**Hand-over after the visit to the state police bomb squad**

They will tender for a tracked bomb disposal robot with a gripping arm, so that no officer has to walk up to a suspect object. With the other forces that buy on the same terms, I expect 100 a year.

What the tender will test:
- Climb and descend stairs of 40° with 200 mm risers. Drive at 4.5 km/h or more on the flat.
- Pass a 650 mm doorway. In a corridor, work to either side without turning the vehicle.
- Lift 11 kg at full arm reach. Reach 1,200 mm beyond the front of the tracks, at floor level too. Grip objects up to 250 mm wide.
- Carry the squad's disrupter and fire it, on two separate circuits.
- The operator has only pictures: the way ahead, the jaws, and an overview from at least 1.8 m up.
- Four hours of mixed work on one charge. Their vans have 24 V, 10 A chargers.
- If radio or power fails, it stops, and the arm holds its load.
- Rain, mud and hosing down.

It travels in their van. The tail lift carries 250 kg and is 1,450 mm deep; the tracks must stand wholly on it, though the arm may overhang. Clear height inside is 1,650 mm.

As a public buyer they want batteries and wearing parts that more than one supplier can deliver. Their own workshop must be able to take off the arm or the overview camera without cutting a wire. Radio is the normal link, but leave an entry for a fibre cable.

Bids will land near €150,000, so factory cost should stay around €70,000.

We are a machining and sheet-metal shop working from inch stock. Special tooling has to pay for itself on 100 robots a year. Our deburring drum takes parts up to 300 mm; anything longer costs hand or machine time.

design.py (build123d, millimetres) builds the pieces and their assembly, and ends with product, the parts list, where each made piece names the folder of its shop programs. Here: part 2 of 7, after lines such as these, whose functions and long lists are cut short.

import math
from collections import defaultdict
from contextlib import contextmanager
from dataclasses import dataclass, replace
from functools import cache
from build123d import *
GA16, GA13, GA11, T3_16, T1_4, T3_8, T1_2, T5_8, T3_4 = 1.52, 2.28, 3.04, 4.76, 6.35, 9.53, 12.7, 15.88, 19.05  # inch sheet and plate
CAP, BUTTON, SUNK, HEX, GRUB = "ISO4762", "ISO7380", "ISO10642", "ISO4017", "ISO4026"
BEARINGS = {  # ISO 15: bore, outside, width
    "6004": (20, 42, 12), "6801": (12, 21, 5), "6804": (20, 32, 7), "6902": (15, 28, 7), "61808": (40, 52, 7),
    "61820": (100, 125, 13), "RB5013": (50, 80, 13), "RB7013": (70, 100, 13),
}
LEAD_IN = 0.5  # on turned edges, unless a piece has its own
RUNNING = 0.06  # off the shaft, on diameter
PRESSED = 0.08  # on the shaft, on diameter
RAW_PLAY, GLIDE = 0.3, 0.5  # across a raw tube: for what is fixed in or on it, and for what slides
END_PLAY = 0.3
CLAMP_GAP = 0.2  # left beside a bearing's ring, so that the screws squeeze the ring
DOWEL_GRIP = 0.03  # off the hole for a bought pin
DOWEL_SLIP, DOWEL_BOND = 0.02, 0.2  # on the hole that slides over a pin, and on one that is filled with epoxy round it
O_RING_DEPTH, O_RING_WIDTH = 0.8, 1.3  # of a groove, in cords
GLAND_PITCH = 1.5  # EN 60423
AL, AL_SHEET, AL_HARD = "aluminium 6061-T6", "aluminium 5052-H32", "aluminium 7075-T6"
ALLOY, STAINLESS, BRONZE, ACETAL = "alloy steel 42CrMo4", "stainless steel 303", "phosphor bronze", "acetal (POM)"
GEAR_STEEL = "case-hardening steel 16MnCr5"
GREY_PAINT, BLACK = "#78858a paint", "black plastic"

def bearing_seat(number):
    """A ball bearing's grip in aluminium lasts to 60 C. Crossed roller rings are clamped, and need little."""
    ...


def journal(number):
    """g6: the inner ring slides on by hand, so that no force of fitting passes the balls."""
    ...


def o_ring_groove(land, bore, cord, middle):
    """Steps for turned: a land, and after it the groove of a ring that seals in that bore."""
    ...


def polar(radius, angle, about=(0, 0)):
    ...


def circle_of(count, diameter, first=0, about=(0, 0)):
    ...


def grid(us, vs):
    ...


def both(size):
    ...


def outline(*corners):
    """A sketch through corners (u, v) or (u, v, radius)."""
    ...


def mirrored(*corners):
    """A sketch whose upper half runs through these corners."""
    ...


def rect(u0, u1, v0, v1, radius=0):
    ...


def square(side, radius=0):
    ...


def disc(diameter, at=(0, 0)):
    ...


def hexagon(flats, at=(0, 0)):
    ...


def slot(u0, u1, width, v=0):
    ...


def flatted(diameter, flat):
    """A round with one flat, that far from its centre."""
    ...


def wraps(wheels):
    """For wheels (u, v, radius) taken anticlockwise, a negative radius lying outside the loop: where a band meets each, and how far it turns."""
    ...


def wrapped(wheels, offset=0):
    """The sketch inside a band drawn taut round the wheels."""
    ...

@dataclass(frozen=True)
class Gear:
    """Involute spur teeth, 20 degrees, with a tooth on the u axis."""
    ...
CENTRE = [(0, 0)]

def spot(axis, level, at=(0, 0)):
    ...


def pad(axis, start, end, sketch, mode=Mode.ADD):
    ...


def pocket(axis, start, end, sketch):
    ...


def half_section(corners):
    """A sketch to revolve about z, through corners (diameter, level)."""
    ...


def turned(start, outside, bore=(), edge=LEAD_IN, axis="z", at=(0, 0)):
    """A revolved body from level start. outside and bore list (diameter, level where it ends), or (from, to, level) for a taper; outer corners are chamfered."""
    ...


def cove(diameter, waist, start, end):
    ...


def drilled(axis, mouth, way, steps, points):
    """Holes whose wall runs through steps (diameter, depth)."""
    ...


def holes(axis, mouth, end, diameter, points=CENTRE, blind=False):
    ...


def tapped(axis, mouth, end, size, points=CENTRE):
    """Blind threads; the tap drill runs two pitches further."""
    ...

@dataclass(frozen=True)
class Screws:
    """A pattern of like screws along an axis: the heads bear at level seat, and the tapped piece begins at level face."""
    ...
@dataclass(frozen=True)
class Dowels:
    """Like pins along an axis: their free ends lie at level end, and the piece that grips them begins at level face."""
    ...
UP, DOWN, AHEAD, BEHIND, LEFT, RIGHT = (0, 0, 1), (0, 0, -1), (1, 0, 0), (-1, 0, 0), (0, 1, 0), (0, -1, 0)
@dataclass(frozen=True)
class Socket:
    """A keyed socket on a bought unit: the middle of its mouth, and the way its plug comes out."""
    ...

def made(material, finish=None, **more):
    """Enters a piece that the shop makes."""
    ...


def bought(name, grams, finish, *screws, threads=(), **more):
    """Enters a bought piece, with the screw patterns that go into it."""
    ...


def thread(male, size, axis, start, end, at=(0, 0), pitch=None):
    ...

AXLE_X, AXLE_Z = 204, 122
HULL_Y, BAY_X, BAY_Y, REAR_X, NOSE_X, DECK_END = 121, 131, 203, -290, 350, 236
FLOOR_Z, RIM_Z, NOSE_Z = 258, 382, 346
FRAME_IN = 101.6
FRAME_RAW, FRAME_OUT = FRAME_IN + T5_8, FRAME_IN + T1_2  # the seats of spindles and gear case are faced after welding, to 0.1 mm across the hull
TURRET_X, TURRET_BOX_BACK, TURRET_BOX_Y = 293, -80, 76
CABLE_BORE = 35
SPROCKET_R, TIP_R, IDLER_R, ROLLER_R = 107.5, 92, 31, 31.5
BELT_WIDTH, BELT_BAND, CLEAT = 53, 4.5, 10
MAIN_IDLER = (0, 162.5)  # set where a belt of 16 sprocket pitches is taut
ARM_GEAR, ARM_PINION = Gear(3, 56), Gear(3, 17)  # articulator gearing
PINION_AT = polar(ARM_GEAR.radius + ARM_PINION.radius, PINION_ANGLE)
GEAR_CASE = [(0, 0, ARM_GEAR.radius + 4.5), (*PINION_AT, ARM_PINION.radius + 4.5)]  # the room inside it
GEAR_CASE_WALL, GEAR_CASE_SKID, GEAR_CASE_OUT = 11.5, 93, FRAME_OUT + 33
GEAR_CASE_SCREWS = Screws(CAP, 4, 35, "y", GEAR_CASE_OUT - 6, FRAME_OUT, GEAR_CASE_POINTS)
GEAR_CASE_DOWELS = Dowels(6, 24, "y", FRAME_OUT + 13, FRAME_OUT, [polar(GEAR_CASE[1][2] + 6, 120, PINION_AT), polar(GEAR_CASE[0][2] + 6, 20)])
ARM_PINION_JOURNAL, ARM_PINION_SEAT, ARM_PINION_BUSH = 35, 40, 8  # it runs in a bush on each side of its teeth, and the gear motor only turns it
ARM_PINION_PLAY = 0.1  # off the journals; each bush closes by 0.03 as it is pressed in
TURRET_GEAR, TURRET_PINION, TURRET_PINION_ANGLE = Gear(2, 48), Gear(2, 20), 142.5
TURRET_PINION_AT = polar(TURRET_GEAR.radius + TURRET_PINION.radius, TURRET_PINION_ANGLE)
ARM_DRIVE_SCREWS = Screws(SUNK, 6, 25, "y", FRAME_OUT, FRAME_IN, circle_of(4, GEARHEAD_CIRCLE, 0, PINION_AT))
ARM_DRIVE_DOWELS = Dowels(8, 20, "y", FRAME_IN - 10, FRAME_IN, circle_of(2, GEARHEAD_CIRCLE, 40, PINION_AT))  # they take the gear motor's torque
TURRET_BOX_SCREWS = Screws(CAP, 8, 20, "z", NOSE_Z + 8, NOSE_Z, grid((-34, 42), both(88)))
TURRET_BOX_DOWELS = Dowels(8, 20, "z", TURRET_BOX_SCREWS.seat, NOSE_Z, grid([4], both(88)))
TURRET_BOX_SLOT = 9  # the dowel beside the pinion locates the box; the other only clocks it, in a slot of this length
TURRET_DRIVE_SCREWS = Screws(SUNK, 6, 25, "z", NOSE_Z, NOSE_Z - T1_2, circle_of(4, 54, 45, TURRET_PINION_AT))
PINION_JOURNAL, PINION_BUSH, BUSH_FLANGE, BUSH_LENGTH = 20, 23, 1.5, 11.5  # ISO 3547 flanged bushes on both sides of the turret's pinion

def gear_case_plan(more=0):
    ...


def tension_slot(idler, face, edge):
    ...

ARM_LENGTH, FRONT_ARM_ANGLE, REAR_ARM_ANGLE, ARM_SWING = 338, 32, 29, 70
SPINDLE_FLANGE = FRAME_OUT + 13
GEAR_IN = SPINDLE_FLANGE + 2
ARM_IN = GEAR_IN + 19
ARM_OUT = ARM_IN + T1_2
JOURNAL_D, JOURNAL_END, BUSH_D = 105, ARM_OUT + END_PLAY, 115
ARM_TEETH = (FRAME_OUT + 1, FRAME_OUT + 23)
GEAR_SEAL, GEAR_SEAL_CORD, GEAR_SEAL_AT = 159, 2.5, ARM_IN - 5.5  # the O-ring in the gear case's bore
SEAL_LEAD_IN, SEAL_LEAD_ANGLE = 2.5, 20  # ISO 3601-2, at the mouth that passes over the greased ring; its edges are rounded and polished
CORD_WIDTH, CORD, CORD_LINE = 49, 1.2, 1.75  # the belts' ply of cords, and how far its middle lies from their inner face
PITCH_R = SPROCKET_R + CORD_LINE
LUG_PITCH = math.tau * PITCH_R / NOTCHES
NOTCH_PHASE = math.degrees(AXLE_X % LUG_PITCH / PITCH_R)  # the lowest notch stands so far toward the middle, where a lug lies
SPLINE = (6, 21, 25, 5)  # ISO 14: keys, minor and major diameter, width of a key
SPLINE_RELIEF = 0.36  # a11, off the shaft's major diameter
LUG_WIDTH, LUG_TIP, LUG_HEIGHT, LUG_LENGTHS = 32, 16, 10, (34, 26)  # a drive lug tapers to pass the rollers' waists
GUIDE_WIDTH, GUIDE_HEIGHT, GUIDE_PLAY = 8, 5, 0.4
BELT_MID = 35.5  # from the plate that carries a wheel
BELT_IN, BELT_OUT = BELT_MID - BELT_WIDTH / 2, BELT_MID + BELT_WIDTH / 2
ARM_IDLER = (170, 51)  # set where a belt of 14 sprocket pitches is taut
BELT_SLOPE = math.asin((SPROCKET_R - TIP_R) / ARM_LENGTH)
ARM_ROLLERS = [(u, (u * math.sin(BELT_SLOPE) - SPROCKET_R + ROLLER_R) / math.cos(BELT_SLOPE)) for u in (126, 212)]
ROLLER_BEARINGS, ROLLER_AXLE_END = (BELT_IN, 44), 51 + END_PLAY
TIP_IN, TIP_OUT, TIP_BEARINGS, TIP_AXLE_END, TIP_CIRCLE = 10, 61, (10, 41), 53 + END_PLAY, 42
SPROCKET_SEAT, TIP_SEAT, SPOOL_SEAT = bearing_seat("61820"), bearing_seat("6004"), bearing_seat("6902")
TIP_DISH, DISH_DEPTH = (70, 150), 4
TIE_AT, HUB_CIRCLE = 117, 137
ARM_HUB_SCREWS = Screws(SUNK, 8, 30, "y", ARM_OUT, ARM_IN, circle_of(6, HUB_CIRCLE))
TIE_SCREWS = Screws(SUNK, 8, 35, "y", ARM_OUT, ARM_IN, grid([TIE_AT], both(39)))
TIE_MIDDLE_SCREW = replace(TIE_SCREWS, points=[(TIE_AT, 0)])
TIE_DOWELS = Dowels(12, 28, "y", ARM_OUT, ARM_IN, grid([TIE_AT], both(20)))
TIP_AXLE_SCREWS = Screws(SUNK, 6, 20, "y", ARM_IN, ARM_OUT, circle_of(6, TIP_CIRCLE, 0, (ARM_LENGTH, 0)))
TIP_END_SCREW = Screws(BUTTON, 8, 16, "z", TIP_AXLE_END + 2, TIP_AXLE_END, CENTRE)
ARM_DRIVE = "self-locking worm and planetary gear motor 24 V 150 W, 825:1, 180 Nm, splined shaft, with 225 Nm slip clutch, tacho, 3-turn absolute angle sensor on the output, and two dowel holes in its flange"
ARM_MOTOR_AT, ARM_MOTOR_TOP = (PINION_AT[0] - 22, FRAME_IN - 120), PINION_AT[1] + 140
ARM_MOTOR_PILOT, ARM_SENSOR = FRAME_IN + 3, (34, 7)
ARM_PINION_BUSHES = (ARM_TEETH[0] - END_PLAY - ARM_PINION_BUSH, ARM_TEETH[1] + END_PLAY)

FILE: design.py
ARM_PINION_ENDS = (ARM_TEETH[0] - ARM_PINION_BUSH, ARM_TEETH[1] + ARM_PINION_BUSH - END_PLAY)
ARM_MOTOR_SOCKET = Socket("Mini-Fit 2x3", (ARM_MOTOR_AT[0], ARM_MOTOR_AT[1] + 30, ARM_MOTOR_TOP - 11), LEFT, AHEAD)


@bought(ARM_DRIVE, 4800, "#5f93b0 paint", ARM_DRIVE_SCREWS)
def make_articulator_motor():
    with BuildPart() as motor:
        turned(FRAME_IN - 92, [(81, FRAME_IN), (ARM_PINION_SEAT - RUNNING, ARM_MOTOR_PILOT)], [(0, FRAME_IN - 30), (30.2, FRAME_IN - 20), (25.1, ARM_MOTOR_PILOT - ARM_SENSOR[1]), (ARM_SENSOR[0], ARM_MOTOR_PILOT)], 1, "y", PINION_AT)
        pad("y", FRAME_IN - 149, FRAME_IN - 92, Pos(*PINION_AT) * rect(-51, 30, -30, 30, 8))
        turned(PINION_AT[1] + 30, [(54, ARM_MOTOR_TOP - 22), (48, ARM_MOTOR_TOP)], edge=1.5, at=ARM_MOTOR_AT)
        ARM_DRIVE_SCREWS.tap()
        ARM_DRIVE_DOWELS.slip(12)
        ARM_MOTOR_SOCKET.draw()
    return motor.part


@bought(ARM_DRIVE, 30, BLACK)
def make_articulator_angle_sensor():
    with BuildPart() as sensor:
        turned(ARM_MOTOR_PILOT - ARM_SENSOR[1], [(ARM_SENSOR[0], ARM_MOTOR_PILOT)], [(25.5, ARM_MOTOR_PILOT)], axis="y", at=PINION_AT)
    return sensor.part


def spline(play=0, relief=0):
    """The bore's section, or with play, and relief on its major diameter, the shaft's."""
    count, minor, major, width = SPLINE
    key = (rect(0, major, *both((width - play) / 2)) & disc(major - relief)).face()
    key = key.fillet_2d(0.5, key.vertices().group_by(Axis.X)[-1])
    return disc(minor - play) + [Rot(0, 0, k * 360 / count) * key for k in range(count)]


@bought(ARM_DRIVE, 300, "steel")
def make_articulator_motor_shaft():
    with BuildPart() as shaft:
        turned(FRAME_IN - 29.9, [(30, FRAME_IN - 20.1), (25, ARM_MOTOR_PILOT)], edge=0)
        pad("z", ARM_MOTOR_PILOT, ARM_TEETH[1], spline(RUNNING, SPLINE_RELIEF))
    return shaft.part


@made(ALLOY, "blackened steel")
def make_articulator_pinion():
    """It floats on the gear motor's spline, between the ends of its bushes."""
    with BuildPart() as gear:
        turned(ARM_PINION_ENDS[0], [(ARM_PINION_JOURNAL - ARM_PINION_PLAY, ARM_PINION_ENDS[1])])
        pad("z", *ARM_TEETH, ARM_PINION.sketch())
        pocket("z", *ARM_PINION_ENDS, spline())
    return gear.part


@made(BRONZE)
def make_articulator_pinion_bush():
    """When the clutch slips, the teeth's 9.4 kN give each of the pair 19 MPa."""
    with BuildPart() as bush:
        turned(0, [(ARM_PINION_SEAT + PRESSED / 2, ARM_PINION_BUSH)], [(ARM_PINION_JOURNAL, ARM_PINION_BUSH)], 0.3)
    return bush.part


@made(ALLOY, "blackened steel")
def make_articulator_gear():
    """Its rim overhangs the spindle's flange, and its hub turns in the case's seal."""
    land = GEAR_SEAL - 0.6
    with BuildPart() as gear:
        pad("z", *ARM_TEETH, ARM_GEAR.sketch())
        turned(ARM_TEETH[1] - 1, [*o_ring_groove(land, GEAR_SEAL, GEAR_SEAL_CORD, GEAR_SEAL_AT), (land, ARM_IN)])
        holes("z", ARM_TEETH[0], GEAR_IN, 146)
        holes("z", GEAR_IN, ARM_IN, BUSH_D)
        holes("z", GEAR_IN, ARM_IN, 8, ARM_HUB_SCREWS.points)
    return gear.part


@made(AL)
def make_gear_case():
    """Keeps the articulator's gears in grease, and carries the pinion's outer bush; its underside is a skid."""
    floor, mouth = ARM_TEETH[1] + 1, GEAR_SEAL + 2 * SEAL_LEAD_IN * math.tan(math.radians(SEAL_LEAD_ANGLE))
    with BuildPart() as case:
        pad("y", FRAME_OUT, GEAR_CASE_OUT, gear_case_plan())
        pocket("y", FRAME_OUT, floor, wrapped(GEAR_CASE))
        holes("y", FRAME_OUT, ARM_PINION_BUSHES[1] + ARM_PINION_BUSH, ARM_PINION_SEAT, [PINION_AT])
        holes("y", FRAME_OUT, GEAR_CASE_DOWELS.end + 1.5, GEAR_CASE_DOWELS.size + DOWEL_SLIP, GEAR_CASE_DOWELS.points, blind=True)
        drilled("y", floor, 1, [(mouth, 0), (GEAR_SEAL, SEAL_LEAD_IN), (GEAR_SEAL, GEAR_CASE_OUT - floor)], CENTRE)
        GEAR_CASE_SCREWS.clear(6)
    return case.part


@made(AL)
def make_articulator_hub():
    with BuildPart() as ring:
        turned(GEAR_IN, [(158, ARM_IN)], [(BUSH_D, ARM_IN)])
        holes("z", GEAR_IN, ARM_IN, 8, ARM_HUB_SCREWS.points)
    return ring.part


@made(BRONZE)
def make_articulator_bush():
    """It has end play toward the spindle's flange and toward the seal ring."""
    with BuildPart() as bush:
        turned(SPINDLE_FLANGE + END_PLAY, [(124, GEAR_IN), (BUSH_D + PRESSED, ARM_IN - 2), (BUSH_D + PRESSED, BUSH_D - 0.1, ARM_IN - 1), (BUSH_D - 0.1, ARM_OUT)], [(JOURNAL_D, ARM_OUT)])
    return bush.part


def articulator_blank(side):
    hand = (lambda screws: screws) if side > 0 else (lambda screws: screws.opposite)
    pad("y", side * ARM_IN, side * ARM_OUT, wrapped([(0, 0, 82), (*ARM_ROLLERS[0], 17), (*ARM_ROLLERS[1], 20), (ARM_LENGTH, 0, 41), (*ARM_IDLER, 22)]))
    holes("y", side * ARM_IN, side * ARM_OUT, BUSH_D)
    holes("y", side * ARM_IN, side * ARM_OUT, 8, ARM_ROLLERS)
    tension_slot(ARM_IDLER, side * ARM_OUT, ARM_IDLER[1] + 24)
    holes("y", side * ARM_IN, side * ARM_OUT, 12, [(ARM_LENGTH, 0)])
    for screws in (ARM_HUB_SCREWS, TIE_SCREWS, TIE_MIDDLE_SCREW, TIP_AXLE_SCREWS):
        hand(screws).clear()
    hand(TIE_DOWELS).slip()


@made(AL)
def make_driven_articulator_plate():
    with BuildPart() as plate:
        articulator_blank(1)
    return plate.part


@made(AL)
def make_articulator_plate():
    with BuildPart() as plate:
        articulator_blank(-1)
    return plate.part


TIE_SECTION, TIE_FOOT, TIE_FOOT_WIDTH = (25.4, 38.1), 22.3, 96


@made(AL)
def make_tie_bar():
    """Takes the torque to the articulator that has no gear: its dowels bear the twist, its wide feet the bending."""
    neck, half = ARM_IN - TIE_FOOT, TIE_FOOT_WIDTH / 2
    foot = [(neck, TIE_SECTION[1] / 2, 10), (neck, half, 3), (ARM_IN, half)]
    with BuildPart() as bar:
        pad("x", TIE_AT - TIE_SECTION[0] / 2, TIE_AT + TIE_SECTION[0] / 2, mirrored(*[(-y, *rest) for y, *rest in reversed(foot)], *foot))
        for hand in (lambda pattern: pattern, lambda pattern: pattern.opposite):
            hand(TIE_SCREWS).tap(TIE_FOOT)
            hand(TIE_MIDDLE_SCREW).tap()
            hand(TIE_DOWELS).grip()
    return bar.part


# Tip wheels, idlers and rollers count their levels from the plate that carries them.
@made(STAINLESS)
def make_tip_axle():
    with BuildPart() as axle:
        turned(-T1_2, [(12 - RUNNING, 0), (56, TIP_IN - 2), (26, TIP_IN), (journal("6004"), TIP_AXLE_END)])
        holes("z", 0, TIP_IN - 2, 6, circle_of(6, TIP_CIRCLE))
        TIP_END_SCREW.tap()
    return axle.part


@made(AL, "#c4c2c0 paint")
def make_tip_wheel():
    (hub, rim), groove = TIP_DISH, LUG_WIDTH / 2
    with BuildPart() as wheel:
        turned(TIP_IN, [(2 * TIP_R, BELT_MID - groove), (2 * (TIP_R - LUG_HEIGHT - 1), BELT_MID + groove), (2 * TIP_R, TIP_OUT)], [(TIP_SEAT, TIP_BEARINGS[0] + 12), (36, TIP_BEARINGS[1]), (TIP_SEAT, TIP_OUT)])
        for face, way in ((TIP_IN, 1), (TIP_OUT, -1)):
            revolve(half_section([(hub, face), (hub, face + way * DISH_DEPTH), (rim, face + way * DISH_DEPTH), (rim + 2 * DISH_DEPTH, face)]), Axis.Z, mode=Mode.SUBTRACT)
        holes("z", TIP_IN, TIP_OUT, 24, circle_of(8, 122, 16))
    return wheel.part


@made(AL)
def make_tip_cap():
    """A blade under its rim levers it out."""
    with BuildPart() as cap:
        turned(TIP_OUT - 6, [(TIP_SEAT + PRESSED, TIP_OUT), (55, TIP_OUT + 1.2), (63, TIP_OUT + 4), (34, TIP_OUT + 5.5)], [(34, TIP_OUT + 1), (0, TIP_OUT + 5.5)])
    return cap.part


@made(ALLOY, "zinc steel")
def make_roller_axle():
    with BuildPart() as sleeve:
        turned(0, [(32, BELT_IN - 3), (18.5, BELT_IN), (journal("6902"), ROLLER_AXLE_END)], [(8.2, ROLLER_AXLE_END)], 0.3)
    return sleeve.part


def spool_bore(end):
    return [(SPOOL_SEAT, ROLLER_BEARINGS[0] + BEARINGS["6902"][2]), (24, ROLLER_BEARINGS[1]), (SPOOL_SEAT, end)]


@made(AL)
def make_roller():
    with BuildPart() as spool:
        turned(BELT_IN, [(2 * ROLLER_R, BELT_OUT)], [*spool_bore(ROLLER_AXLE_END + 1), (32, BELT_OUT)], 1)
        cove(2 * ROLLER_R, 39, BELT_MID - 18, BELT_MID + 18)
    return spool.part


IDLER_OUT = BELT_OUT + 6


@made(AL)
def make_idler():
    with BuildPart() as spool:
        turned(BELT_IN, [(2 * IDLER_R, BELT_OUT + 1.5), (100, IDLER_OUT)], spool_bore(IDLER_OUT), 1)
        cove(2 * IDLER_R, 45, BELT_MID - 16, BELT_MID + 16)
    return spool.part


@bought("push-in blanking plug for a 28 mm bore, head 38, EPDM", 7, "#7d7b76 rubber", material="rubber EPDM")
def make_idler_cap():
    """It pulls out by hand, to slacken the axle bolt when the belt is set."""
    with BuildPart() as cap:
        turned(IDLER_OUT - 5.5, [(29, IDLER_OUT), (38, IDLER_OUT + 2)])
    return cap.part


BACK_BEND = -(IDLER_R + CLEAT + BELT_BAND)
MAIN_LOOP = [(-AXLE_X, AXLE_Z, SPROCKET_R), (AXLE_X, AXLE_Z, SPROCKET_R), (*MAIN_IDLER, BACK_BEND)]
ARM_LOOP = [(0, 0, SPROCKET_R), (ARM_LENGTH, 0, TIP_R), (*ARM_IDLER, BACK_BEND)]
MAIN_LUGS, ARM_LUGS, TREAD_RIB = 16, 14, 1.2


def cord_line(loop):
    """Gives the place at a distance along a belt's cords from the start of its lower run, u pointing outward."""
    legs, turns = [], wraps(loop)
    for k in range(1, len(loop) + 1):
        before, wheel, (meet, turn) = loop[k - 1], loop[k % len(loop)], turns[k % len(loop)]
        start, end = (Vector(polar(w[2] + CORD_LINE, meet, w[:2])) for w in (before, wheel))
        legs.append(((end - start).length, lambda f, a=start, b=end, angle=meet: Pos(a + (b - a) * f) * Rot(0, 0, angle)))
        legs.append(((wheel[2] + CORD_LINE) * math.radians(turn), lambda f, w=wheel, a=meet, t=turn: Pos(*w[:2]) * Rot(0, 0, a + t * f) * Pos(w[2] + CORD_LINE, 0)))

    def station(along):
        along %= sum(length for length, _ in legs)
        for length, place in legs:
            if along <= length:
                return place(along / length)
            along -= length
    return station


def cord_ply(loop):
    return wrapped(loop, CORD_LINE + CORD / 2) - wrapped(loop, CORD_LINE - CORD / 2)


def belt_tooth(station, along, height, widths):
    """A lug or guide tooth from the cords inward, bent as the belt lies there."""
    ends = []
    for depth, length, width in zip((0, CORD_LINE + height), LUG_LENGTHS, widths):
        back, front = (tuple((station(along + reach) * Pos(-depth, 0)).position)[:2] for reach in both(length / 2))
        ends.append(Wire.make_polygon([spot("y", side * width / 2, at) for side, at in ((-1, back), (-1, front), (1, front), (1, back))]))
    return Solid.make_loft(ends, ruled=True)


def belt_body(loop, lugs, first):
    """A band with cleats and thin ribs outside; under the cleats stand drive lugs and guide teeth by turns."""
    station, quarters, tread = cord_line(loop), [first + k * LUG_PITCH / 4 for k in range(4 * lugs)], BELT_BAND - CORD_LINE
    pad("y", *both(BELT_WIDTH / 2), wrapped(loop, BELT_BAND) - wrapped(loop))
    pad("y", *both(BELT_WIDTH / 2), [station(along) * mirrored((0.5, 11), (tread + CLEAT, 7.5)) for along in quarters[::2]])
    pad("y", *both(BELT_WIDTH / 2), [station(along) * mirrored((1, 2), (tread + TREAD_RIB, 1)) for along in quarters[1::2]])
    add([belt_tooth(station, along, LUG_HEIGHT, (LUG_WIDTH, LUG_TIP)) for along in quarters[::4]])
    add([belt_tooth(station, along, GUIDE_HEIGHT, (GUIDE_WIDTH, GUIDE_WIDTH)) for along in quarters[2::4]])
    pocket("y", *both(CORD_WIDTH / 2), cord_ply(loop))
    pocket("y", *both(BELT_WIDTH / 2), [station(along) * rect(-BELT_BAND, 0.1 - CORD / 2, -1, 1) for along in quarters[1::4]])  # left by the mould's ribs, on which the ply lies


# The ply takes the whole pull: the track motor's peak of 1,050 N stretches it by 0.07%.
# Each ply is a whole number of sprocket pitches long, so the four lugs on the driving sprocket share that pull: 1.6 MPa on their flanks, 0.3 MPa of shear at their roots.
CORD_PLY, CORD_FABRIC = "endless rubberised ply of aramid cords 49 x 1.2, 30 kN, {:.0f} long", "rubber NR on aramid cord fabric"


@bought(CORD_PLY.format(MAIN_LUGS * LUG_PITCH), 110, "#b8a24a rubber", material=CORD_FABRIC)
def make_main_belt_cords():
    with BuildPart() as ply:
        pad("y", *both(CORD_WIDTH / 2), cord_ply(MAIN_LOOP))
    return ply.part


@bought(CORD_PLY.format(ARM_LUGS * LUG_PITCH), 100, "#b8a24a rubber", material=CORD_FABRIC)
def make_articulator_belt_cords():
    with BuildPart() as ply:
        pad("y", *both(CORD_WIDTH / 2), cord_ply(ARM_LOOP))
    return ply.part


@made("rubber NR", "#6b6756 rubber")
def make_main_belt():
    with BuildPart() as belt:
        belt_body(MAIN_LOOP, MAIN_LUGS, AXLE_X)
    return belt.part


@made("rubber NR", "#6b6756 rubber")
def make_articulator_belt():
    to_lowest_notch = (math.radians((FRONT_ARM_ANGLE + REAR_ARM_ANGLE) / 2 + NOTCH_PHASE) + BELT_SLOPE) * PITCH_R
    with BuildPart() as belt:
        belt_body(ARM_LOOP, ARM_LUGS, -to_lowest_notch)
    return belt.part


# ================================================================ turret, about its own axis
TURRET_BEARING_Z, TURRET_GEAR_Z, TURRET_FACE = 384, 356, 20
HUB_Z, TURRET_PLATE_Z, SHOULDER_Z = 406, 427, 538
TURRET_TOP = TURRET_PLATE_Z + T5_8
TURRET_BEARING_TOP = TURRET_BEARING_Z + BEARINGS["RB7013"][2]
TURRET_BOX_TOP, GEAR_ROOM_TOP, GEAR_PILOT_TOP = TURRET_BEARING_TOP - CLAMP_GAP, TURRET_BEARING_Z - 5, TURRET_BEARING_Z + 3
TURRET_DRIVE_TOP, TURRET_DRIVE_BOTTOM, TURRET_SHANK, TURRET_HEXAGON = NOSE_Z - T1_2, 268, 35, 17
TURRET_PINION_TEETH = (TURRET_GEAR_Z - 1, GEAR_ROOM_TOP - BUSH_FLANGE - END_PLAY)
BEARING_PLATE_SCREWS = Screws(SUNK, 6, 16, "z", TURRET_BEARING_TOP + T1_4, TURRET_BOX_TOP, grid([-54], both(20)) + grid([48], both(34)) + grid(both(22), both(55)))
TURRET_GEAR_SCREWS = Screws(CAP, 8, 45, "z", TURRET_GEAR_Z, GEAR_PILOT_TOP + CLAMP_GAP, circle_of(6, 53))
TURRET_PLATE_SCREWS = Screws(SUNK, 8, 25, "z", TURRET_TOP, TURRET_PLATE_Z, circle_of(8, 96))
GREASE_PORT_AT, GREASE_PORT_SEAL = (40, TURRET_GEAR_Z + TURRET_FACE / 2), 20  # for the teeth; the cover shuts it on an O-ring, close to two screws
TURRET_COVER_SCREWS = Screws(BUTTON, 3, 8, "x", NOSE_X - TURRET_X + GA13, NOSE_X - TURRET_X, grid(both(55), (357, 386)))
SHOULDER_FOOT_POINTS, SHOULDER_FOOT_PINS = grid(both(53), both(50)), grid(both(53), [-28])
TURRET_SWING, STOP_POST_X, STOP_POST, STOP_PEG, STOP_PEG_ROOT = 95, -70, (12, 50), (10, 36), 40  # two pegs in the hub meet a post on the box
STOP_PEG_Z, STOP_POST_ROOT = (HUB_Z + TURRET_PLATE_Z) / 2, 375
STOP_PEG_ANGLE = 180 - TURRET_SWING - math.degrees(math.asin((STOP_POST[0] + STOP_PEG[0]) / 2 / -STOP_POST_X))
POST_Y, POST_X, POST_TOP = 40.5, (66, 130), 569
TAIL_Y = (-40, 80)  # the turret plate's sides under the mast post


@made(AL)
def make_turret_box():
    front, (clocking, locating) = NOSE_X - TURRET_X, TURRET_BOX_DOWELS.points
    with BuildPart() as box:
        pad("z", NOSE_Z, TURRET_BOX_TOP, rect(TURRET_BOX_BACK, front, *both(TURRET_BOX_Y), 3))
        pad("z", NOSE_Z, TURRET_BOX_SCREWS.seat, mirrored((-70, TURRET_BOX_Y), (-46, TURRET_BOX_Y, 10), (-46, 100, 4), (front, 100, 4)))
        pocket("z", NOSE_Z, GEAR_ROOM_TOP, wrapped([(0, 0, 52), (*TURRET_PINION_AT, 23)]))
        holes("z", GEAR_ROOM_TOP, GEAR_ROOM_TOP + BUSH_LENGTH, PINION_BUSH, [TURRET_PINION_AT])
        holes("z", TURRET_BOX_TOP, STOP_POST_ROOT - 1, STOP_POST[0] - DOWEL_GRIP, [(STOP_POST_X, 0)], blind=True)
        holes("x", front, 0, 14, [GREASE_PORT_AT])
        holes("x", front, front - 2 * O_RING_DEPTH, GREASE_PORT_SEAL, [GREASE_PORT_AT])
        holes("z", NOSE_Z, TURRET_BEARING_Z, 90)
        holes("z", TURRET_BOX_TOP, TURRET_BEARING_Z, bearing_seat("RB7013"))
        TURRET_BOX_SCREWS.clear()
        replace(TURRET_BOX_DOWELS, points=[locating]).slip()
        pocket("z", NOSE_Z, TURRET_BOX_SCREWS.seat, Pos(*clocking) * Rot(0, 0, 90) * slot(*both(TURRET_BOX_SLOT / 2), TURRET_BOX_DOWELS.size + DOWEL_SLIP))
        BEARING_PLATE_SCREWS.tap()
        TURRET_COVER_SCREWS.tap()
    return box.part


@made(AL_SHEET)
def make_turret_box_cover():
    with BuildPart() as sheet:
        pad("x", TURRET_COVER_SCREWS.face, TURRET_COVER_SCREWS.seat, rect(-61, 61, 351, 392, 2))
        TURRET_COVER_SCREWS.clear()
    return sheet.part


@made(AL)
def make_turret_bearing_plate():
    with BuildPart() as plate:
        pad("z", TURRET_BEARING_TOP, BEARING_PLATE_SCREWS.seat, rect(-63, 57, -64, 64, 6) - disc(90))
        BEARING_PLATE_SCREWS.clear()
    return plate.part


@made(STAINLESS)
def make_turret_hub():
    seat, depth = STOP_PEG[0] - DOWEL_GRIP, 61 - STOP_PEG_ROOT
    with BuildPart() as hub:
        turned(TURRET_GEAR_SCREWS.face, [(journal("RB7013"), TURRET_BEARING_TOP), (78, HUB_Z), (120, TURRET_PLATE_Z), (50 - 0.3, TURRET_PLATE_Z + 3)], [(CABLE_BORE, HUB_Z + 4), (CABLE_BORE, 44, TURRET_PLATE_Z + 3)], 1)
        TURRET_GEAR_SCREWS.tap()
        TURRET_PLATE_SCREWS.tap()
        for angle in both(STOP_PEG_ANGLE):
            with Locations(Rot(0, 0, angle)):
                drilled("x", 60, -1, [(seat, 0), (seat, depth), (0, depth + 3)], [(0, STOP_PEG_Z)])
    return hub.part


@made(ALLOY, "blackened steel")
def make_turret_gear():
    """Its pilot centres it in the bearing's inner ring, which it clamps against the hub."""
    with BuildPart() as gear:
        pad("z", TURRET_GEAR_Z, TURRET_GEAR_Z + TURRET_FACE, TURRET_GEAR.sketch() - disc(CABLE_BORE))
        turned(TURRET_GEAR_Z + TURRET_FACE, [(78, TURRET_BEARING_Z), (journal("RB7013"), GEAR_PILOT_TOP - LEAD_IN), (journal("RB7013"), 69, GEAR_PILOT_TOP)], [(CABLE_BORE, GEAR_PILOT_TOP)], 0)
        TURRET_GEAR_SCREWS.clear()
    return gear.part


@made(ALLOY, "blackened steel")
def make_turret_pinion():
    """It runs between a bush in the nose plate and one in the box; the gear motor only turns it."""
    land = PINION_JOURNAL - RUNNING
    with BuildPart() as shaft:
        turned(TURRET_DRIVE_TOP + 1, [(land, NOSE_Z + BUSH_FLANGE), (27, TURRET_GEAR_Z), (land, GEAR_ROOM_TOP + 9), (land, land - 2, GEAR_ROOM_TOP + 10)], edge=0)
        pad("z", *TURRET_PINION_TEETH, TURRET_PINION.sketch())
        pad("z", TURRET_DRIVE_TOP + 1 - TURRET_SHANK, TURRET_DRIVE_TOP + 1, hexagon(TURRET_HEXAGON - 0.1))
    return shaft.part


@bought("flanged wrapped PTFE-lined bush ISO 3547, 20 x 23 x 11.5", 12, "bronze")
def make_pinion_bush():
    with BuildPart() as bush:
        turned(BUSH_FLANGE - BUSH_LENGTH, [(PINION_BUSH, 0), (30, BUSH_FLANGE)], [(PINION_JOURNAL, BUSH_FLANGE)], 0.3)
    return bush.part


TURRET_DRIVE = "self-locking double worm gear motor 24 V 80 W, 625:1, 65 Nm, hollow hexagon 17, with slip clutch, tacho and 3-turn absolute angle sensor on the output"
TURRET_MOTOR_AT, TURRET_MOTOR_END = (TURRET_PINION_AT[0] - 28, 300), -96
TURRET_MOTOR_SOCKET = Socket("Mini-Fit 2x3", (TURRET_PINION_AT[0] - 56, 32, 315), BEHIND, LEFT)


@bought(TURRET_DRIVE, 2700, "#5f93b0 paint", TURRET_DRIVE_SCREWS)
def make_turret_motor():
    with BuildPart() as motor:
        pad("z", TURRET_DRIVE_BOTTOM, TURRET_DRIVE_TOP, Pos(*TURRET_PINION_AT) * mirrored((-54, 34, 5), (34, 34, 30)))
        turned(TURRET_MOTOR_END, [(44, TURRET_MOTOR_END + 20), (50, TURRET_PINION_AT[1] - 33)], edge=1, axis="y", at=TURRET_MOTOR_AT)
        holes("z", TURRET_DRIVE_BOTTOM, TURRET_DRIVE_TOP, 30.1, [TURRET_PINION_AT])
        TURRET_DRIVE_SCREWS.tap()
        TURRET_MOTOR_SOCKET.draw()
    return motor.part


@bought(TURRET_DRIVE, 300, "steel")
def make_turret_worm_wheel():
    with BuildPart() as sleeve:
        pad("z", TURRET_DRIVE_BOTTOM + END_PLAY, TURRET_DRIVE_TOP - END_PLAY, disc(30) - hexagon(TURRET_HEXAGON))
    return sleeve.part


@bought(TURRET_DRIVE, 30, BLACK)
def make_turret_angle_sensor():
    with BuildPart() as sensor:
        turned(TURRET_DRIVE_BOTTOM - 5, [(44, TURRET_DRIVE_BOTTOM)], at=TURRET_PINION_AT)
    return sensor.part


LINER_BORE, LINER_FLARE = 29, 4

@made(ACETAL, BLACK)
def make_cable_liner():
    """The turret's wires lie loose in it, away from the gear's edges and grease."""
    bottom, wide = TURRET_DRIVE_TOP - LINER_FLARE, LINER_BORE + LINER_FLARE - 1
    outside = [(CABLE_BORE + 3, TURRET_GEAR_Z), (CABLE_BORE + 2 * PRESSED, TURRET_BEARING_Z), (CABLE_BORE + 2 * PRESSED, CABLE_BORE - GLIDE, GEAR_PILOT_TOP), (CABLE_BORE - GLIDE, HUB_Z + 6)]
    with BuildPart() as liner:
        turned(bottom, outside, [(wide, LINER_BORE, TURRET_DRIVE_TOP), (LINER_BORE, HUB_Z + 6 - LINER_FLARE), (LINER_BORE, wide, HUB_Z + 6)], 0.3)
    return liner.part


@made(AL)
def make_turret_plate():
    """Its tail carries the mast. At the post's weld it sees 36 MPa in a jolt of 2 g with the mast raised, and a range of 20 MPa for 1 g each way with it down."""
    back, (right, left) = POST_X[0] - TURRET_X - 8, TAIL_Y
    with BuildPart() as plate:
        pad("z", TURRET_PLATE_Z, TURRET_TOP, outline((68, -62, 4), (68, 62, 4), (-70, 62, 30), (-130, left, 30), (back, left, 4), (back, 15, 10), (POST_X[1] - TURRET_X - 8, right, 30), (-72, -62, 30)) - disc(50))
        holes("z", TURRET_PLATE_Z, TURRET_TOP, 8, SHOULDER_FOOT_POINTS)
        holes("z", TURRET_PLATE_Z, TURRET_TOP, SHOULDER_DOWELS.size - DOWEL_GRIP, [(-y, -z) for y, z in SHOULDER_FOOT_PINS])
        TURRET_PLATE_SCREWS.clear()
    return plate.part


# ================================================================ joint drums
# A drum's axis is z, from its motor toward its yoke
@dataclass(frozen=True)
class Stage:
    """A planetary stage. Its planets run on wrapped bushes, on pins that are pressed into its carrier."""
    sun: Gear
    count: int
    start: float  # level of the planets
    width: float
    pin: tuple  # diameter, length
    bush: float  # length

    @property
    def planet(self):
        return Gear(self.sun.module, (RING_TEETH - self.sun.teeth) // 2)

    @property
    def orbit(self):
        return self.sun.radius + self.planet.radius

    @property
    def ratio(self):
        return 1 + RING_TEETH / self.sun.teeth

    @property
    def end(self):
        return self.start + self.width

    @property
    def carrier(self):
        return self.end + END_PLAY

    @property
    def pins(self):
        return Dowels(*self.pin, "z", self.start + END_PLAY, self.carrier, circle_of(self.count, 2 * self.orbit))


@dataclass(frozen=True)
class Drum:
    name: str
    diameter: float
    small_end: float  # diameter at the motor
    back: float  # level of the motor's face
    cone: float  # level at which the taper ends
    mouth: float  # level of the cover's seat
    face: float  # level of the cover's outside
    module: float
    fast: tuple  # the first stage's width, pin and bush
    slow: tuple  # and the output stage's
    plate: float  # thickness of the first carrier
    floor: float  # level on which the ring gear stands
    ring: float  # outside diameter of the ring gear
    dowel: float  # diameter of the pins that hold the ring gear
    bearing: str
    seal: tuple  # shaft, outside, width
    cover_screw: float
    ear_screw: float
    ear_circle: float
    ear: tuple  # levels of the yoke's ear

    @property
    def first(self):
        return Stage(Gear(self.module, 18), 3, self.floor + END_PLAY, *self.fast)

    @property
    def second(self):
        return Stage(Gear(self.module, 22), 4, self.first.carrier + self.plate + END_PLAY, *self.slow)

    @property
    def bearing_levels(self):
        outer = self.face - self.seal[2] - 2
        return outer - BEARINGS[self.bearing][2], outer

    @property
    def dowels(self):
        return Dowels(self.dowel, 4 * self.dowel, "z", self.floor + 2 * self.dowel, self.floor, circle_of(8, self.ring - 2 * self.dowel - 1))

    @property
    def cover_screws(self):
        size = self.cover_screw
        return Screws(CAP, size, 4 * size, "z", self.face - size, self.mouth, circle_of(8, (self.diameter + self.ring) / 2 - 1))

    @property
    def ear_screws(self):
        return Screws(CAP, self.ear_screw, 25, "z", self.ear[1], self.ear[0] - CLAMP_GAP, circle_of(6, self.ear_circle, 30))

    @property
    def ear_dowels(self):
        """They carry the torque, and are as thick as the screws between which they stand."""
        return Dowels(self.ear_screw, 24, "z", self.ear[1], self.ear_screws.face, circle_of(3, self.ear_circle))

    @property
    def motor_screws(self):
        return replace(WORM_SCREWS, seat=self.back + WORM_SCREWS.seat, face=self.back)


# Suns and planets are case-hardened. At rated torque the output suns see at most 210 MPa at the root and 1,090 MPa on the flank; at peak, 370 and 1,440.
# The crossed roller bearings take 670 Nm (RB5013) and 1,160 Nm (RB7013) of tilt.
RING_TEETH, SUN_FLAT, COVER_SEAL = 90, 40, 6
SUN_PLAY = 0.15  # of the suns' pilots: they float between their planets, and the quench moves them
WORM_OFFSET, WORM_DEPTH, WORM_MID, WORM_PILOT, WORM_SENSOR, EAR_PILOT = 25, 60, -29, 30, (3, 11), 20
WORM_SCREWS = Screws(CAP, 5, 16, "z", 8, 0, circle_of(4, 50, 45))
LARGE = Drum("Shoulder", 136, 104, -62, -18, 53, 62, 1, (12, (10, 22), 10), (30, (16, 50), 25), 10, -36, 112, 4, "RB7013", (78, 90, 5), 5, 8, 46, (66, 80))
SMALL = Drum("Joint", 106, 84, -48, -14, 38, 46, 0.8, (8, (8, 16), 6), (24, (12, 36), 20), 8, -32.2, 88, 3, "RB5013", (57, 67, 6), 4, 6, 36, (49, 61))


def drum_housing(d):
    collar = d.back + 5
    turned(d.back, [(d.small_end, collar), (d.small_end + 3, d.diameter, d.cone), (d.diameter, d.mouth)], [(WORM_PILOT, d.back + WORM_SENSOR[1] + 1), (14, d.floor), (d.ring, d.mouth)])
    d.dowels.grip()
    d.motor_screws.clear(d.floor - d.motor_screws.seat)
    d.cover_screws.tap()


def drum_cover(d):
    """Its screws squeeze the bearing's outer ring on the distance ring."""
    seat, spigot = bearing_seat(d.bearing), d.ring - RUNNING
    inner, outer = d.bearing_levels
    turned(inner + 0.5, [*o_ring_groove(spigot, d.ring, 2, d.mouth - COVER_SEAL), (spigot, d.mouth + CLAMP_GAP), (d.diameter, d.face)], [(seat, outer), (round(seat) - 6, outer + 1), (d.seal[1], d.face)], 0.3)
    d.cover_screws.clear(d.cover_screw)


def distance_ring(d):
    turned(d.second.carrier, [(d.ring - 0.3, d.bearing_levels[0])], [(BEARINGS[d.bearing][1] - 6, d.bearing_levels[0])], 0.3)


def ring_teeth(d):
    return Rot(0, 0, 180 / RING_TEETH) * Gear(d.module, RING_TEETH).sketch(ring=True)


def ring_gear(d):
    """The drum's bore alone centres it; the epoxy that bonds it also beds the dowels."""
    pad("z", d.floor, d.second.carrier, disc(d.ring - RUNNING) - ring_teeth(d))
    holes("z", d.floor, d.dowels.end + 1.5, d.dowel + DOWEL_BOND, d.dowels.points, blind=True)


def planet(stage):
    pad("z", 0, stage.width, Rot(0, 0, 180 / stage.planet.teeth) * stage.planet.sketch() - disc(stage.pin[0] + 2))


def planet_bush(stage):
    pad("z", (stage.width - stage.bush) / 2, (stage.width + stage.bush) / 2, disc(stage.pin[0] + 2) - disc(stage.pin[0] + RUNNING))


def bush_name(stage):
    return f"wrapped PTFE-lined bush {stage.pin[0]} x {stage.pin[0] + 2} x {stage.bush}"


def input_sun(d):
    start = d.back - WORM_DEPTH
    turned(start, [(10 - RUNNING / 2, d.back), (12, d.first.carrier - 1), (5 - SUN_PLAY, d.first.carrier + 5)], edge=0.3)
    pad("z", d.first.start, d.first.end, d.first.sun.sketch())
    pocket("z", start, start + SUN_FLAT, rect(4, 6, -5, 5))
    tapped("z", start, start + 10.5, 5)


def second_sun(d):
    """Its teeth run on into the first carrier, as a spline."""
    turned(d.second.start, [(8 - SUN_PLAY, d.second.carrier + 6)], edge=0.3)
    pad("z", d.first.carrier, d.second.end, d.second.sun.sketch())
    holes("z", d.first.carrier, d.first.carrier + 7, 5, blind=True)


def first_carrier(d):
    stage = d.first
    pad("z", stage.carrier, stage.carrier + d.plate, disc(2 * (stage.orbit + stage.pin[0])) - d.second.sun.sketch(ring=True))
    stage.pins.grip(d.plate)


def output_carrier(d):
    stage, inner = d.second, d.bearing_levels[0]
    turned(stage.carrier, [(2 * (stage.orbit + stage.pin[0]), inner - 1), (d.seal[0], inner), (journal(d.bearing), d.ear_screws.face), (EAR_PILOT - RUNNING, d.ear[1])])
    holes("z", stage.carrier, stage.carrier + 8, 8, blind=True)
    stage.pins.grip()
    d.ear_dowels.grip()
    d.ear_screws.tap()


def ear_holes(d):
    holes("z", *d.ear, EAR_PILOT)
    d.ear_dowels.slip()
    d.ear_screws.clear()


def drum_spacer(d):
    """Through it the yoke's screws squeeze the bearing's inner ring."""
    turned(d.bearing_levels[1], [(d.seal[0], d.face + 0.7), (d.seal[0] + 14, d.ear[0])], [(BEARINGS[d.bearing][0] + 0.1, d.ear[0])], 0.3)


def worm_case():
    pad("z", 4 - WORM_DEPTH, 0, rect(-28, 28, -28, WORM_OFFSET + 24, 4))
    pad("z", -WORM_DEPTH, 4 - WORM_DEPTH, square(54, 12))
    pad("x", 28, 33, rect(-20, WORM_OFFSET + 24, 2 - WORM_DEPTH, -3, 3))
    pad("z", 0, WORM_SENSOR[0], disc(WORM_PILOT - RUNNING))
    heads = grid(both(15), (WORM_MID - 9, WORM_MID + 9))
    pad("y", -32, -28, [disc(7, at) for at in heads])
    pocket("y", -32, -30, [hexagon(3, at) for at in heads])
    holes("z", -WORM_DEPTH, WORM_SENSOR[0], 22.1)
    WORM_SCREWS.tap()


def worm_wheel():
    pad("z", -WORM_DEPTH, SUN_FLAT - 1 - WORM_DEPTH, disc(22) - flatted(10, 4.03))
    pad("z", SUN_FLAT - 1 - WORM_DEPTH, 0, disc(22) - disc(10))


def worm_sensor():
    """A geared potentiometer on the hollow shaft, behind the clutch: it reads the joint's angle at once, after a slip or a power cut too."""
    turned(WORM_SENSOR[0], [(WORM_PILOT - 1, WORM_SENSOR[1])], [(12.5, WORM_SENSOR[1])])


SHOULDER_MOTOR_END, JOINT_MOTOR_END, ENCODER_LENGTH, ENCODER_PORT = -118, -96, 26, 10


def worm_motor(end):
    turned(end, [(52, end + 26), (54, end + 30), (52, -28)], edge=0, axis="x", at=(WORM_OFFSET, WORM_MID))


def worm_socket(end):
    return Socket("push-pull 6", (end - ENCODER_LENGTH, WORM_OFFSET + 13.5, WORM_MID), BEHIND, UP)


def worm_encoder(end):
    start = end - ENCODER_LENGTH
    turned(start + 2, [(40, start + 10), (50, end)], edge=1, axis="x", at=(WORM_OFFSET, WORM_MID))
    pad("z", WORM_MID - 30, WORM_MID - 15, rect(end - 17, end - 1, WORM_OFFSET - 14, WORM_OFFSET + 14, 2))
    holes("x", start + 2, start + 7, ENCODER_PORT, [(WORM_OFFSET, WORM_MID)])
    worm_socket(end).draw()


@bought("push-in blanking plug for a 10 mm hole, head 14, EPDM", 1, "#3cb54a rubber", material="rubber EPDM")
def make_encoder_plug():
    with BuildPart() as cap:
        turned(-4, [(ENCODER_PORT + 0.4, 0), (14, 1.5)])
    return cap.part


# Each joint gives its worm unit's torque 30.5 times, less 6%.
WORM_UNIT = "self-locking worm gear motor 24 V {} W, {}:1, {} Nm, hollow shaft 10, with slip clutch, tacho encoder, 20-turn absolute angle sensor on the output, and socket 2 x 16 A + 4"
SHOULDER_DRIVE, ELBOW_DRIVE, WRIST_DRIVE = WORM_UNIT.format(150, 70, 15), WORM_UNIT.format(100, 60, 8.5), WORM_UNIT.format(100, 40, 5.7)
CLIP_SCREW, CLIP_AT = Screws(CAP, 5, 25, "z", LARGE.back - 15, LARGE.back, [(42, 0)]), (58, LARGE.back - 21)


@made(AL)
def make_shoulder_drum():
    with BuildPart() as housing:
        drum_housing(LARGE)
        CLIP_SCREW.tap()
    return housing.part


@bought("stand-off P-clip for conduit of 16 mm outside, 15 high, PA66", 6, BLACK)
def make_conduit_clip():
    """Keeps the arm's conduit close to the drum, inside the front tracks, until it is above their sweep."""
    with BuildPart() as clip:
        pad("z", LARGE.back, CLIP_SCREW.seat, disc(10, CLIP_SCREW.points[0]))
        pad("y", -6, 6, rect(CLIP_SCREW.points[0][0] - 6, CLIP_AT[0], CLIP_SCREW.seat, CLIP_SCREW.seat + 3) + disc(21, CLIP_AT) - disc(16.4, CLIP_AT))
        CLIP_SCREW.clear()
    return clip.part


@made(AL)
def make_shoulder_cover():
    with BuildPart() as cover:
        drum_cover(LARGE)
    return cover.part


@made(ALLOY, "steel")
def make_shoulder_ring_gear():
    with BuildPart() as gear:
        ring_gear(LARGE)
    return gear.part


@made(GEAR_STEEL, "steel")
def make_shoulder_first_planet():
    with BuildPart() as gear:
        planet(LARGE.first)
    return gear.part


@made(GEAR_STEEL, "steel")
def make_shoulder_planet():
    with BuildPart() as gear:
        planet(LARGE.second)
    return gear.part


@made(GEAR_STEEL, "steel")
def make_shoulder_input_sun():
    with BuildPart() as shaft:
        input_sun(LARGE)
    return shaft.part


@made(GEAR_STEEL, "steel")
def make_shoulder_second_sun():
    with BuildPart() as gear:
        second_sun(LARGE)
    return gear.part


@made(ALLOY, "steel")
def make_shoulder_first_carrier():
    with BuildPart() as carrier:
        first_carrier(LARGE)
    return carrier.part


@made(ALLOY, "steel")
def make_shoulder_output_carrier():
    with BuildPart() as carrier:
        output_carrier(LARGE)
    return carrier.part


@made(BRONZE)
def make_shoulder_spacer():
    with BuildPart() as ring:
        drum_spacer(LARGE)
    return ring.part


@made(AL)
def make_shoulder_distance_ring():
    with BuildPart() as ring:
        distance_ring(LARGE)
    return ring.part


@bought(bush_name(LARGE.first), 3, "bronze")
def make_shoulder_first_planet_bush():
    with BuildPart() as bush:
        planet_bush(LARGE.first)
    return bush.part


@bought(bush_name(LARGE.second), 10, "bronze")
def make_shoulder_planet_bush():
    with BuildPart() as bush:
        planet_bush(LARGE.second)
    return bush.part


@made(AL)
def make_joint_drum():
    with BuildPart() as housing:
        drum_housing(SMALL)
    return housing.part


@made(AL)
def make_joint_cover():
    with BuildPart() as cover:
        drum_cover(SMALL)
    return cover.part


@made(ALLOY, "steel")
def make_joint_ring_gear():
    with BuildPart() as gear:
        ring_gear(SMALL)
    return gear.part


@made(GEAR_STEEL, "steel")
def make_joint_first_planet():
    with BuildPart() as gear:
        planet(SMALL.first)
    return gear.part


@made(GEAR_STEEL, "steel")
def make_joint_planet():
    with BuildPart() as gear:
        planet(SMALL.second)
    return gear.part


@made(GEAR_STEEL, "steel")
def make_joint_input_sun():
    with BuildPart() as shaft:
        input_sun(SMALL)
    return shaft.part


@made(GEAR_STEEL, "steel")
def make_joint_second_sun():
    with BuildPart() as gear:
        second_sun(SMALL)
    return gear.part


@made(ALLOY, "steel")
def make_joint_first_carrier():
    with BuildPart() as carrier:
        first_carrier(SMALL)
    return carrier.part


@made(ALLOY, "steel")
def make_joint_output_carrier():
    with BuildPart() as carrier:
        output_carrier(SMALL)
    return carrier.part


@made(BRONZE)
def make_joint_spacer():
    with BuildPart() as ring:
        drum_spacer(SMALL)
    return ring.part


@made(AL)
def make_joint_distance_ring():
    with BuildPart() as ring:
        distance_ring(SMALL)
    return ring.part


@bought(bush_name(SMALL.first), 1, "bronze")
def make_joint_first_planet_bush():
    with BuildPart() as bush:
        planet_bush(SMALL.first)
    return bush.part


@bought(bush_name(SMALL.second), 6, "bronze")
def make_joint_planet_bush():
    with BuildPart() as bush:
        planet_bush(SMALL.second)
    return bush.part


@bought(SHOULDER_DRIVE, 420, "aluminium", WORM_SCREWS)
def make_shoulder_worm_case():
    with BuildPart() as case:
        worm_case()
    return case.part


@bought(SHOULDER_DRIVE, 130, "steel")
def make_shoulder_worm_wheel():
    with BuildPart() as wheel:
        worm_wheel()
    return wheel.part


@bought(SHOULDER_DRIVE, 1150, "#5f93b0 paint")
def make_shoulder_motor():
    with BuildPart() as motor:
        worm_motor(SHOULDER_MOTOR_END)
    return motor.part


@bought(SHOULDER_DRIVE, 20, BLACK)
def make_shoulder_angle_sensor():
    with BuildPart() as sensor:
        worm_sensor()
    return sensor.part


@bought(SHOULDER_DRIVE, 90, "aluminium")
def make_shoulder_encoder():
    with BuildPart() as cap:
        worm_encoder(SHOULDER_MOTOR_END)
    return cap.part


@bought(ELBOW_DRIVE, 420, "aluminium", WORM_SCREWS)
def make_elbow_worm_case():
    with BuildPart() as case:
        worm_case()
    return case.part


@bought(ELBOW_DRIVE, 130, "steel")
def make_elbow_worm_wheel():
    with BuildPart() as wheel:
        worm_wheel()
    return wheel.part


@bought(ELBOW_DRIVE, 800, "#5f93b0 paint")
def make_elbow_motor():
    with BuildPart() as motor:
        worm_motor(JOINT_MOTOR_END)
    return motor.part


@bought(ELBOW_DRIVE, 20, BLACK)
def make_elbow_angle_sensor():
    with BuildPart() as sensor:
        worm_sensor()
    return sensor.part


@bought(ELBOW_DRIVE, 90, "aluminium")
def make_elbow_encoder():
    with BuildPart() as cap:
        worm_encoder(JOINT_MOTOR_END)
    return cap.part


@bought(WRIST_DRIVE, 420, "aluminium", WORM_SCREWS)
def make_wrist_worm_case():
    with BuildPart() as case:
        worm_case()
    return case.part


@bought(WRIST_DRIVE, 130, "steel")
def make_wrist_worm_wheel():
    with BuildPart() as wheel:
        worm_wheel()
    return wheel.part


@bought(WRIST_DRIVE, 800, "#5f93b0 paint")
def make_wrist_motor():
    with BuildPart() as motor:
        worm_motor(JOINT_MOTOR_END)
    return motor.part


@bought(WRIST_DRIVE, 20, BLACK)
def make_wrist_angle_sensor():
    with BuildPart() as sensor:
        worm_sensor()
    return sensor.part


@bought(WRIST_DRIVE, 90, "aluminium")
def make_wrist_encoder():
    with BuildPart() as cap:
        worm_encoder(JOINT_MOTOR_END)
    return cap.part


SHOULDER_FOOT = SHOULDER_Z - TURRET_TOP
SHOULDER_BOLTS = Screws(HEX, 8, 20, "x", 9 - SHOULDER_FOOT, -SHOULDER_FOOT, SHOULDER_FOOT_POINTS)
SHOULDER_DOWELS = Dowels(8, 20, "x", SHOULDER_BOLTS.seat, -SHOULDER_FOOT, SHOULDER_FOOT_PINS)
SHOULDER_GLAND, MAST_GLAND, SADDLE, SADDLE_HALF = (15 - SHOULDER_FOOT, 0), (23.5 - SHOULDER_FOOT, 7), (LARGE.cone + 2, 30), 40
SADDLE_RIB, RIB_REACH = (27, 37), 52
FOOT, FLANGE_REACH, FOOT_GLAND, FOOT_RIB = 85, 46, (-64, -12), 8
FLANGE_POINTS, FLANGE_PINS = grid(both(39), both(18)), grid(both(39), [0])
FOOT_BOLTS = Screws(HEX, 6, 16, "x", 7 - FOOT, -FOOT, FLANGE_POINTS)
FOOT_DOWELS = Dowels(6, 16, "x", 7 - FOOT, -FOOT, FLANGE_PINS)  # two dowels locate each flange of the arm and take its twist
YOKE_BASE, SHOULDER_YOKE_BASE, YOKE_GLAND = 82, 92, (70, -12)
YOKE_SCREWS = Screws(CAP, 6, 20, "x", YOKE_BASE - 11, YOKE_BASE, FLANGE_POINTS)
YOKE_DOWELS = replace(FOOT_DOWELS, end=YOKE_BASE - 7, face=YOKE_BASE)
UPPER_ARM_BOLTS = Screws(CAP, 8, 25, "x", SHOULDER_YOKE_BASE + T3_8, SHOULDER_YOKE_BASE, grid(both(43), both(19)))
UPPER_ARM_DOWELS = Dowels(8, 20, "x", SHOULDER_YOKE_BASE + 8, SHOULDER_YOKE_BASE, grid(both(43), [0]))


@made(AL)
def make_shoulder_foot():
    """The harness rises into its slot, and leaves by a conduit elbow on the left for the arm, and by a gland at the rear for the mast."""
    with BuildPart() as foot:
        pad("x", -SHOULDER_FOOT, SHOULDER_BOLTS.seat, rect(-64, 64, LARGE.back, 60, 4))
        pad("z", *SADDLE, rect(-SHOULDER_FOOT, -50, *both(SADDLE_HALF)) - disc(LARGE.diameter))
        rib = mirrored((0, SADDLE_HALF), (SADDLE_RIB[0], SADDLE_HALF, 6), (SADDLE_RIB[0], RIB_REACH), (SADDLE_RIB[1], RIB_REACH))
        pad("x", -SHOULDER_FOOT, -50, Rot(0, 0, 90) * rib)
        pocket("z", 0, SADDLE_RIB[1], disc(LARGE.diameter))
        pad("x", -SHOULDER_FOOT, -LARGE.diameter / 2 - 0.3, Rot(0, 0, 90) * mirrored((LARGE.back, 20), (SADDLE[0], 20, 6), (SADDLE[0], SADDLE_HALF), (0, SADDLE_HALF)))
        pocket("x", -SHOULDER_FOOT, 24 - SHOULDER_FOOT, rect(-11, 11, -50, 22, 6) + rect(-11, 33, -8, 22, 6))
        pocket("x", -SHOULDER_FOOT, 28.5 - SHOULDER_FOOT, rect(20, 33, -8, 22, 6))
        holes("z", LARGE.back, -44, 20, [SHOULDER_GLAND])
        holes("y", SADDLE_HALF, 29.8, 20, [MAST_GLAND])
        SHOULDER_BOLTS.clear()
        SHOULDER_DOWELS.slip()
    return foot.part


UPPER_TUBE, FORE_TUBE, WRIST_TUBE, TUBE_CORNER = 63.5, 57.15, 82.55, 4


@made(AL)
def make_joint_foot():
    with BuildPart() as foot:
        pad("z", *both(UPPER_TUBE / 2), mirrored((-FOOT, FLANGE_REACH), (FOOT_BOLTS.seat, FLANGE_REACH), (FOOT_BOLTS.seat, 25, 6), (-48, 25)) - disc(SMALL.diameter))
        rib = outline((-FOOT, -FLANGE_REACH), (-32, -FLANGE_REACH), (-32, 30), (-70, FLANGE_REACH), (-FOOT, FLANGE_REACH))  # its front slopes clear of the folded yoke
        pad("z", *both(FOOT_RIB), rib - disc(SMALL.diameter))
        pocket("x", -FOOT, -55.5, rect(-21, 14, -24, 20, 8))  # cable way
        holes("z", -UPPER_TUBE / 2, -16, 16, [FOOT_GLAND])
        holes("x", -FOOT, FOOT_DOWELS.end + 1.5, FOOT_DOWELS.size + DOWEL_SLIP, FLANGE_PINS, blind=True)
        FOOT_BOLTS.clear()
    return foot.part


@made(AL)
def make_shoulder_yoke():
    inner, outer = LARGE.ear
    with BuildPart() as yoke:
        pad("y", -36, 36, outline((74, -32), (SHOULDER_YOKE_BASE, -32), (SHOULDER_YOKE_BASE, 60), (72, outer), (0, outer), (0, inner), (74, inner, 10)))
        pad("z", inner, outer, disc(72))
        pad("x", 74, SHOULDER_YOKE_BASE, rect(-52, 52, -32, 32))
        ear_holes(LARGE)
        UPPER_ARM_BOLTS.tap(18)
        UPPER_ARM_DOWELS.grip()
    return yoke.part


def yoke_blank():
    inner, outer = SMALL.ear
    pad("y", -30, 30, outline((58, -32), (YOKE_BASE, -32), (YOKE_BASE, 38), (59, outer), (0, outer), (0, inner), (58, inner, 10)))
    pad("z", inner, outer, disc(60))
    pad("x", YOKE_SCREWS.seat, YOKE_BASE, rect(*both(FLANGE_REACH), -32, 32))
    ear_holes(SMALL)
    YOKE_SCREWS.clear()
    YOKE_DOWELS.slip(YOKE_BASE - YOKE_SCREWS.seat)


@made(AL)
def make_elbow_yoke():
    """The elbow's conduit enters its side, and the cables go on into the forearm."""
    with BuildPart() as yoke:
        yoke_blank()
        pocket("x", YOKE_BASE, 61.5, rect(-21, 14, -24, 20, 8))
        holes("z", -32, -16, 16, [YOKE_GLAND])
    return yoke.part


@made(AL)
def make_wrist_yoke():
    with BuildPart() as yoke:
        yoke_blank()
    return yoke.part


# ================================================================ arm links: x along the link from its joint, y across
SHOULDER_ANGLE, FOREARM_DIP, WRIST_DIP = 131.5, 27.5, 21
KNEE_AT, KNEE_ANGLE, STUB, FOREARM = 530, 60, 24, 345
UPPER_START, FORE_START, FORE_END = SHOULDER_YOKE_BASE + T3_8, YOKE_BASE + T3_8, FOREARM - FOOT - T3_8
ARM_SOCKET_AT, ELBOW_MOTOR_GLAND, WRIST_SOCKET_AT, FIRING_AT = (138, 8), (11, 8), (222, 0), (164, 0)
BUMPERS = (180, 376)
BUMPER_SCREWS = Screws(CAP, 3, 10, "z", 6, 0, grid([20], both(17)))


@dataclass(frozen=True)
class Connector:
    """A sealed circular pair at which a sub-assembly unplugs; z = 0 is the outside of the wall that carries its socket."""
    poles: str
    barrel: float
    flange: float
    pitch: float  # of its screws
    cable: float
    shell: int  # size, screw pitch and contact layout of MIL-DTL-26482

    @property
    def body(self):
        """Behind the flange."""
        return self.barrel - 3

    def name(self, half):
        return f"sealed circular {half}, shell {self.shell}, {self.poles}, screw coupling M{self.barrel}, IP67"

    @property
    def screws(self):
        return Screws(BUTTON, 3, 6, "z", 2.5, 0, grid(both(self.pitch / 2), both(self.pitch / 2)))

    def coupling(self, male):
        return [thread(male, self.barrel, "z", *COUPLING, pitch=GLAND_PITCH)]

    def socket(self):
        turned(SOCKET_BACK, [(self.body, 1), (self.barrel, COUPLING[1])])
        pad("z", 0, self.screws.seat, square(self.flange, 3))
        self.screws.clear()

    def plug(self):
        turned(COUPLING[0], [(self.barrel + 7, 22), (self.barrel, 27), (self.barrel, self.cable + 6, 31), (self.cable + 6, PLUG_END)], [(self.barrel, COUPLING[1]), (0, PLUG_END)])

    def angled_plug(self):
        turned(COUPLING[0], [(self.barrel + 7, 22), (self.barrel, ANGLED_OUTLET[2] + 7), (self.barrel, self.cable + 6, ANGLED_OUTLET[2] + 13)], [(self.barrel, COUPLING[1]), (0, ANGLED_OUTLET[2] + 13)])
        turned(ANGLED_OUTLET[1], [(self.cable + 6, 0)], axis="y", at=ANGLED_OUTLET[::2])
        holes("y", ANGLED_OUTLET[1], 0, self.cable, [ANGLED_OUTLET[::2]])

    def cut_out(self, axis, face, at):
        holes(axis, face, 0, self.body + 1, [at])
        holes(axis, face, 0, self.screws.size, [(at[0] + u, at[1] + v) for u, v in self.screws.points])


SOCKET_BACK, COUPLING, PLUG_END, ANGLED_OUTLET = -6, (5, 15), 38, (0, -30, 35)
ARM_CONNECTOR, WRIST_CONNECTOR = Connector("14 poles 13 A and 27 poles 7.5 A", 36, 41, 31.75, 16, 22), Connector("26 poles 7.5 A", 27, 32, 24.61, 9, 16)


@bought(ARM_CONNECTOR.name("flange socket"), 60, "#6d6f4a paint", threads=ARM_CONNECTOR.coupling(True))
def make_arm_socket():
    with BuildPart() as socket:
        ARM_CONNECTOR.socket()
    return socket.part
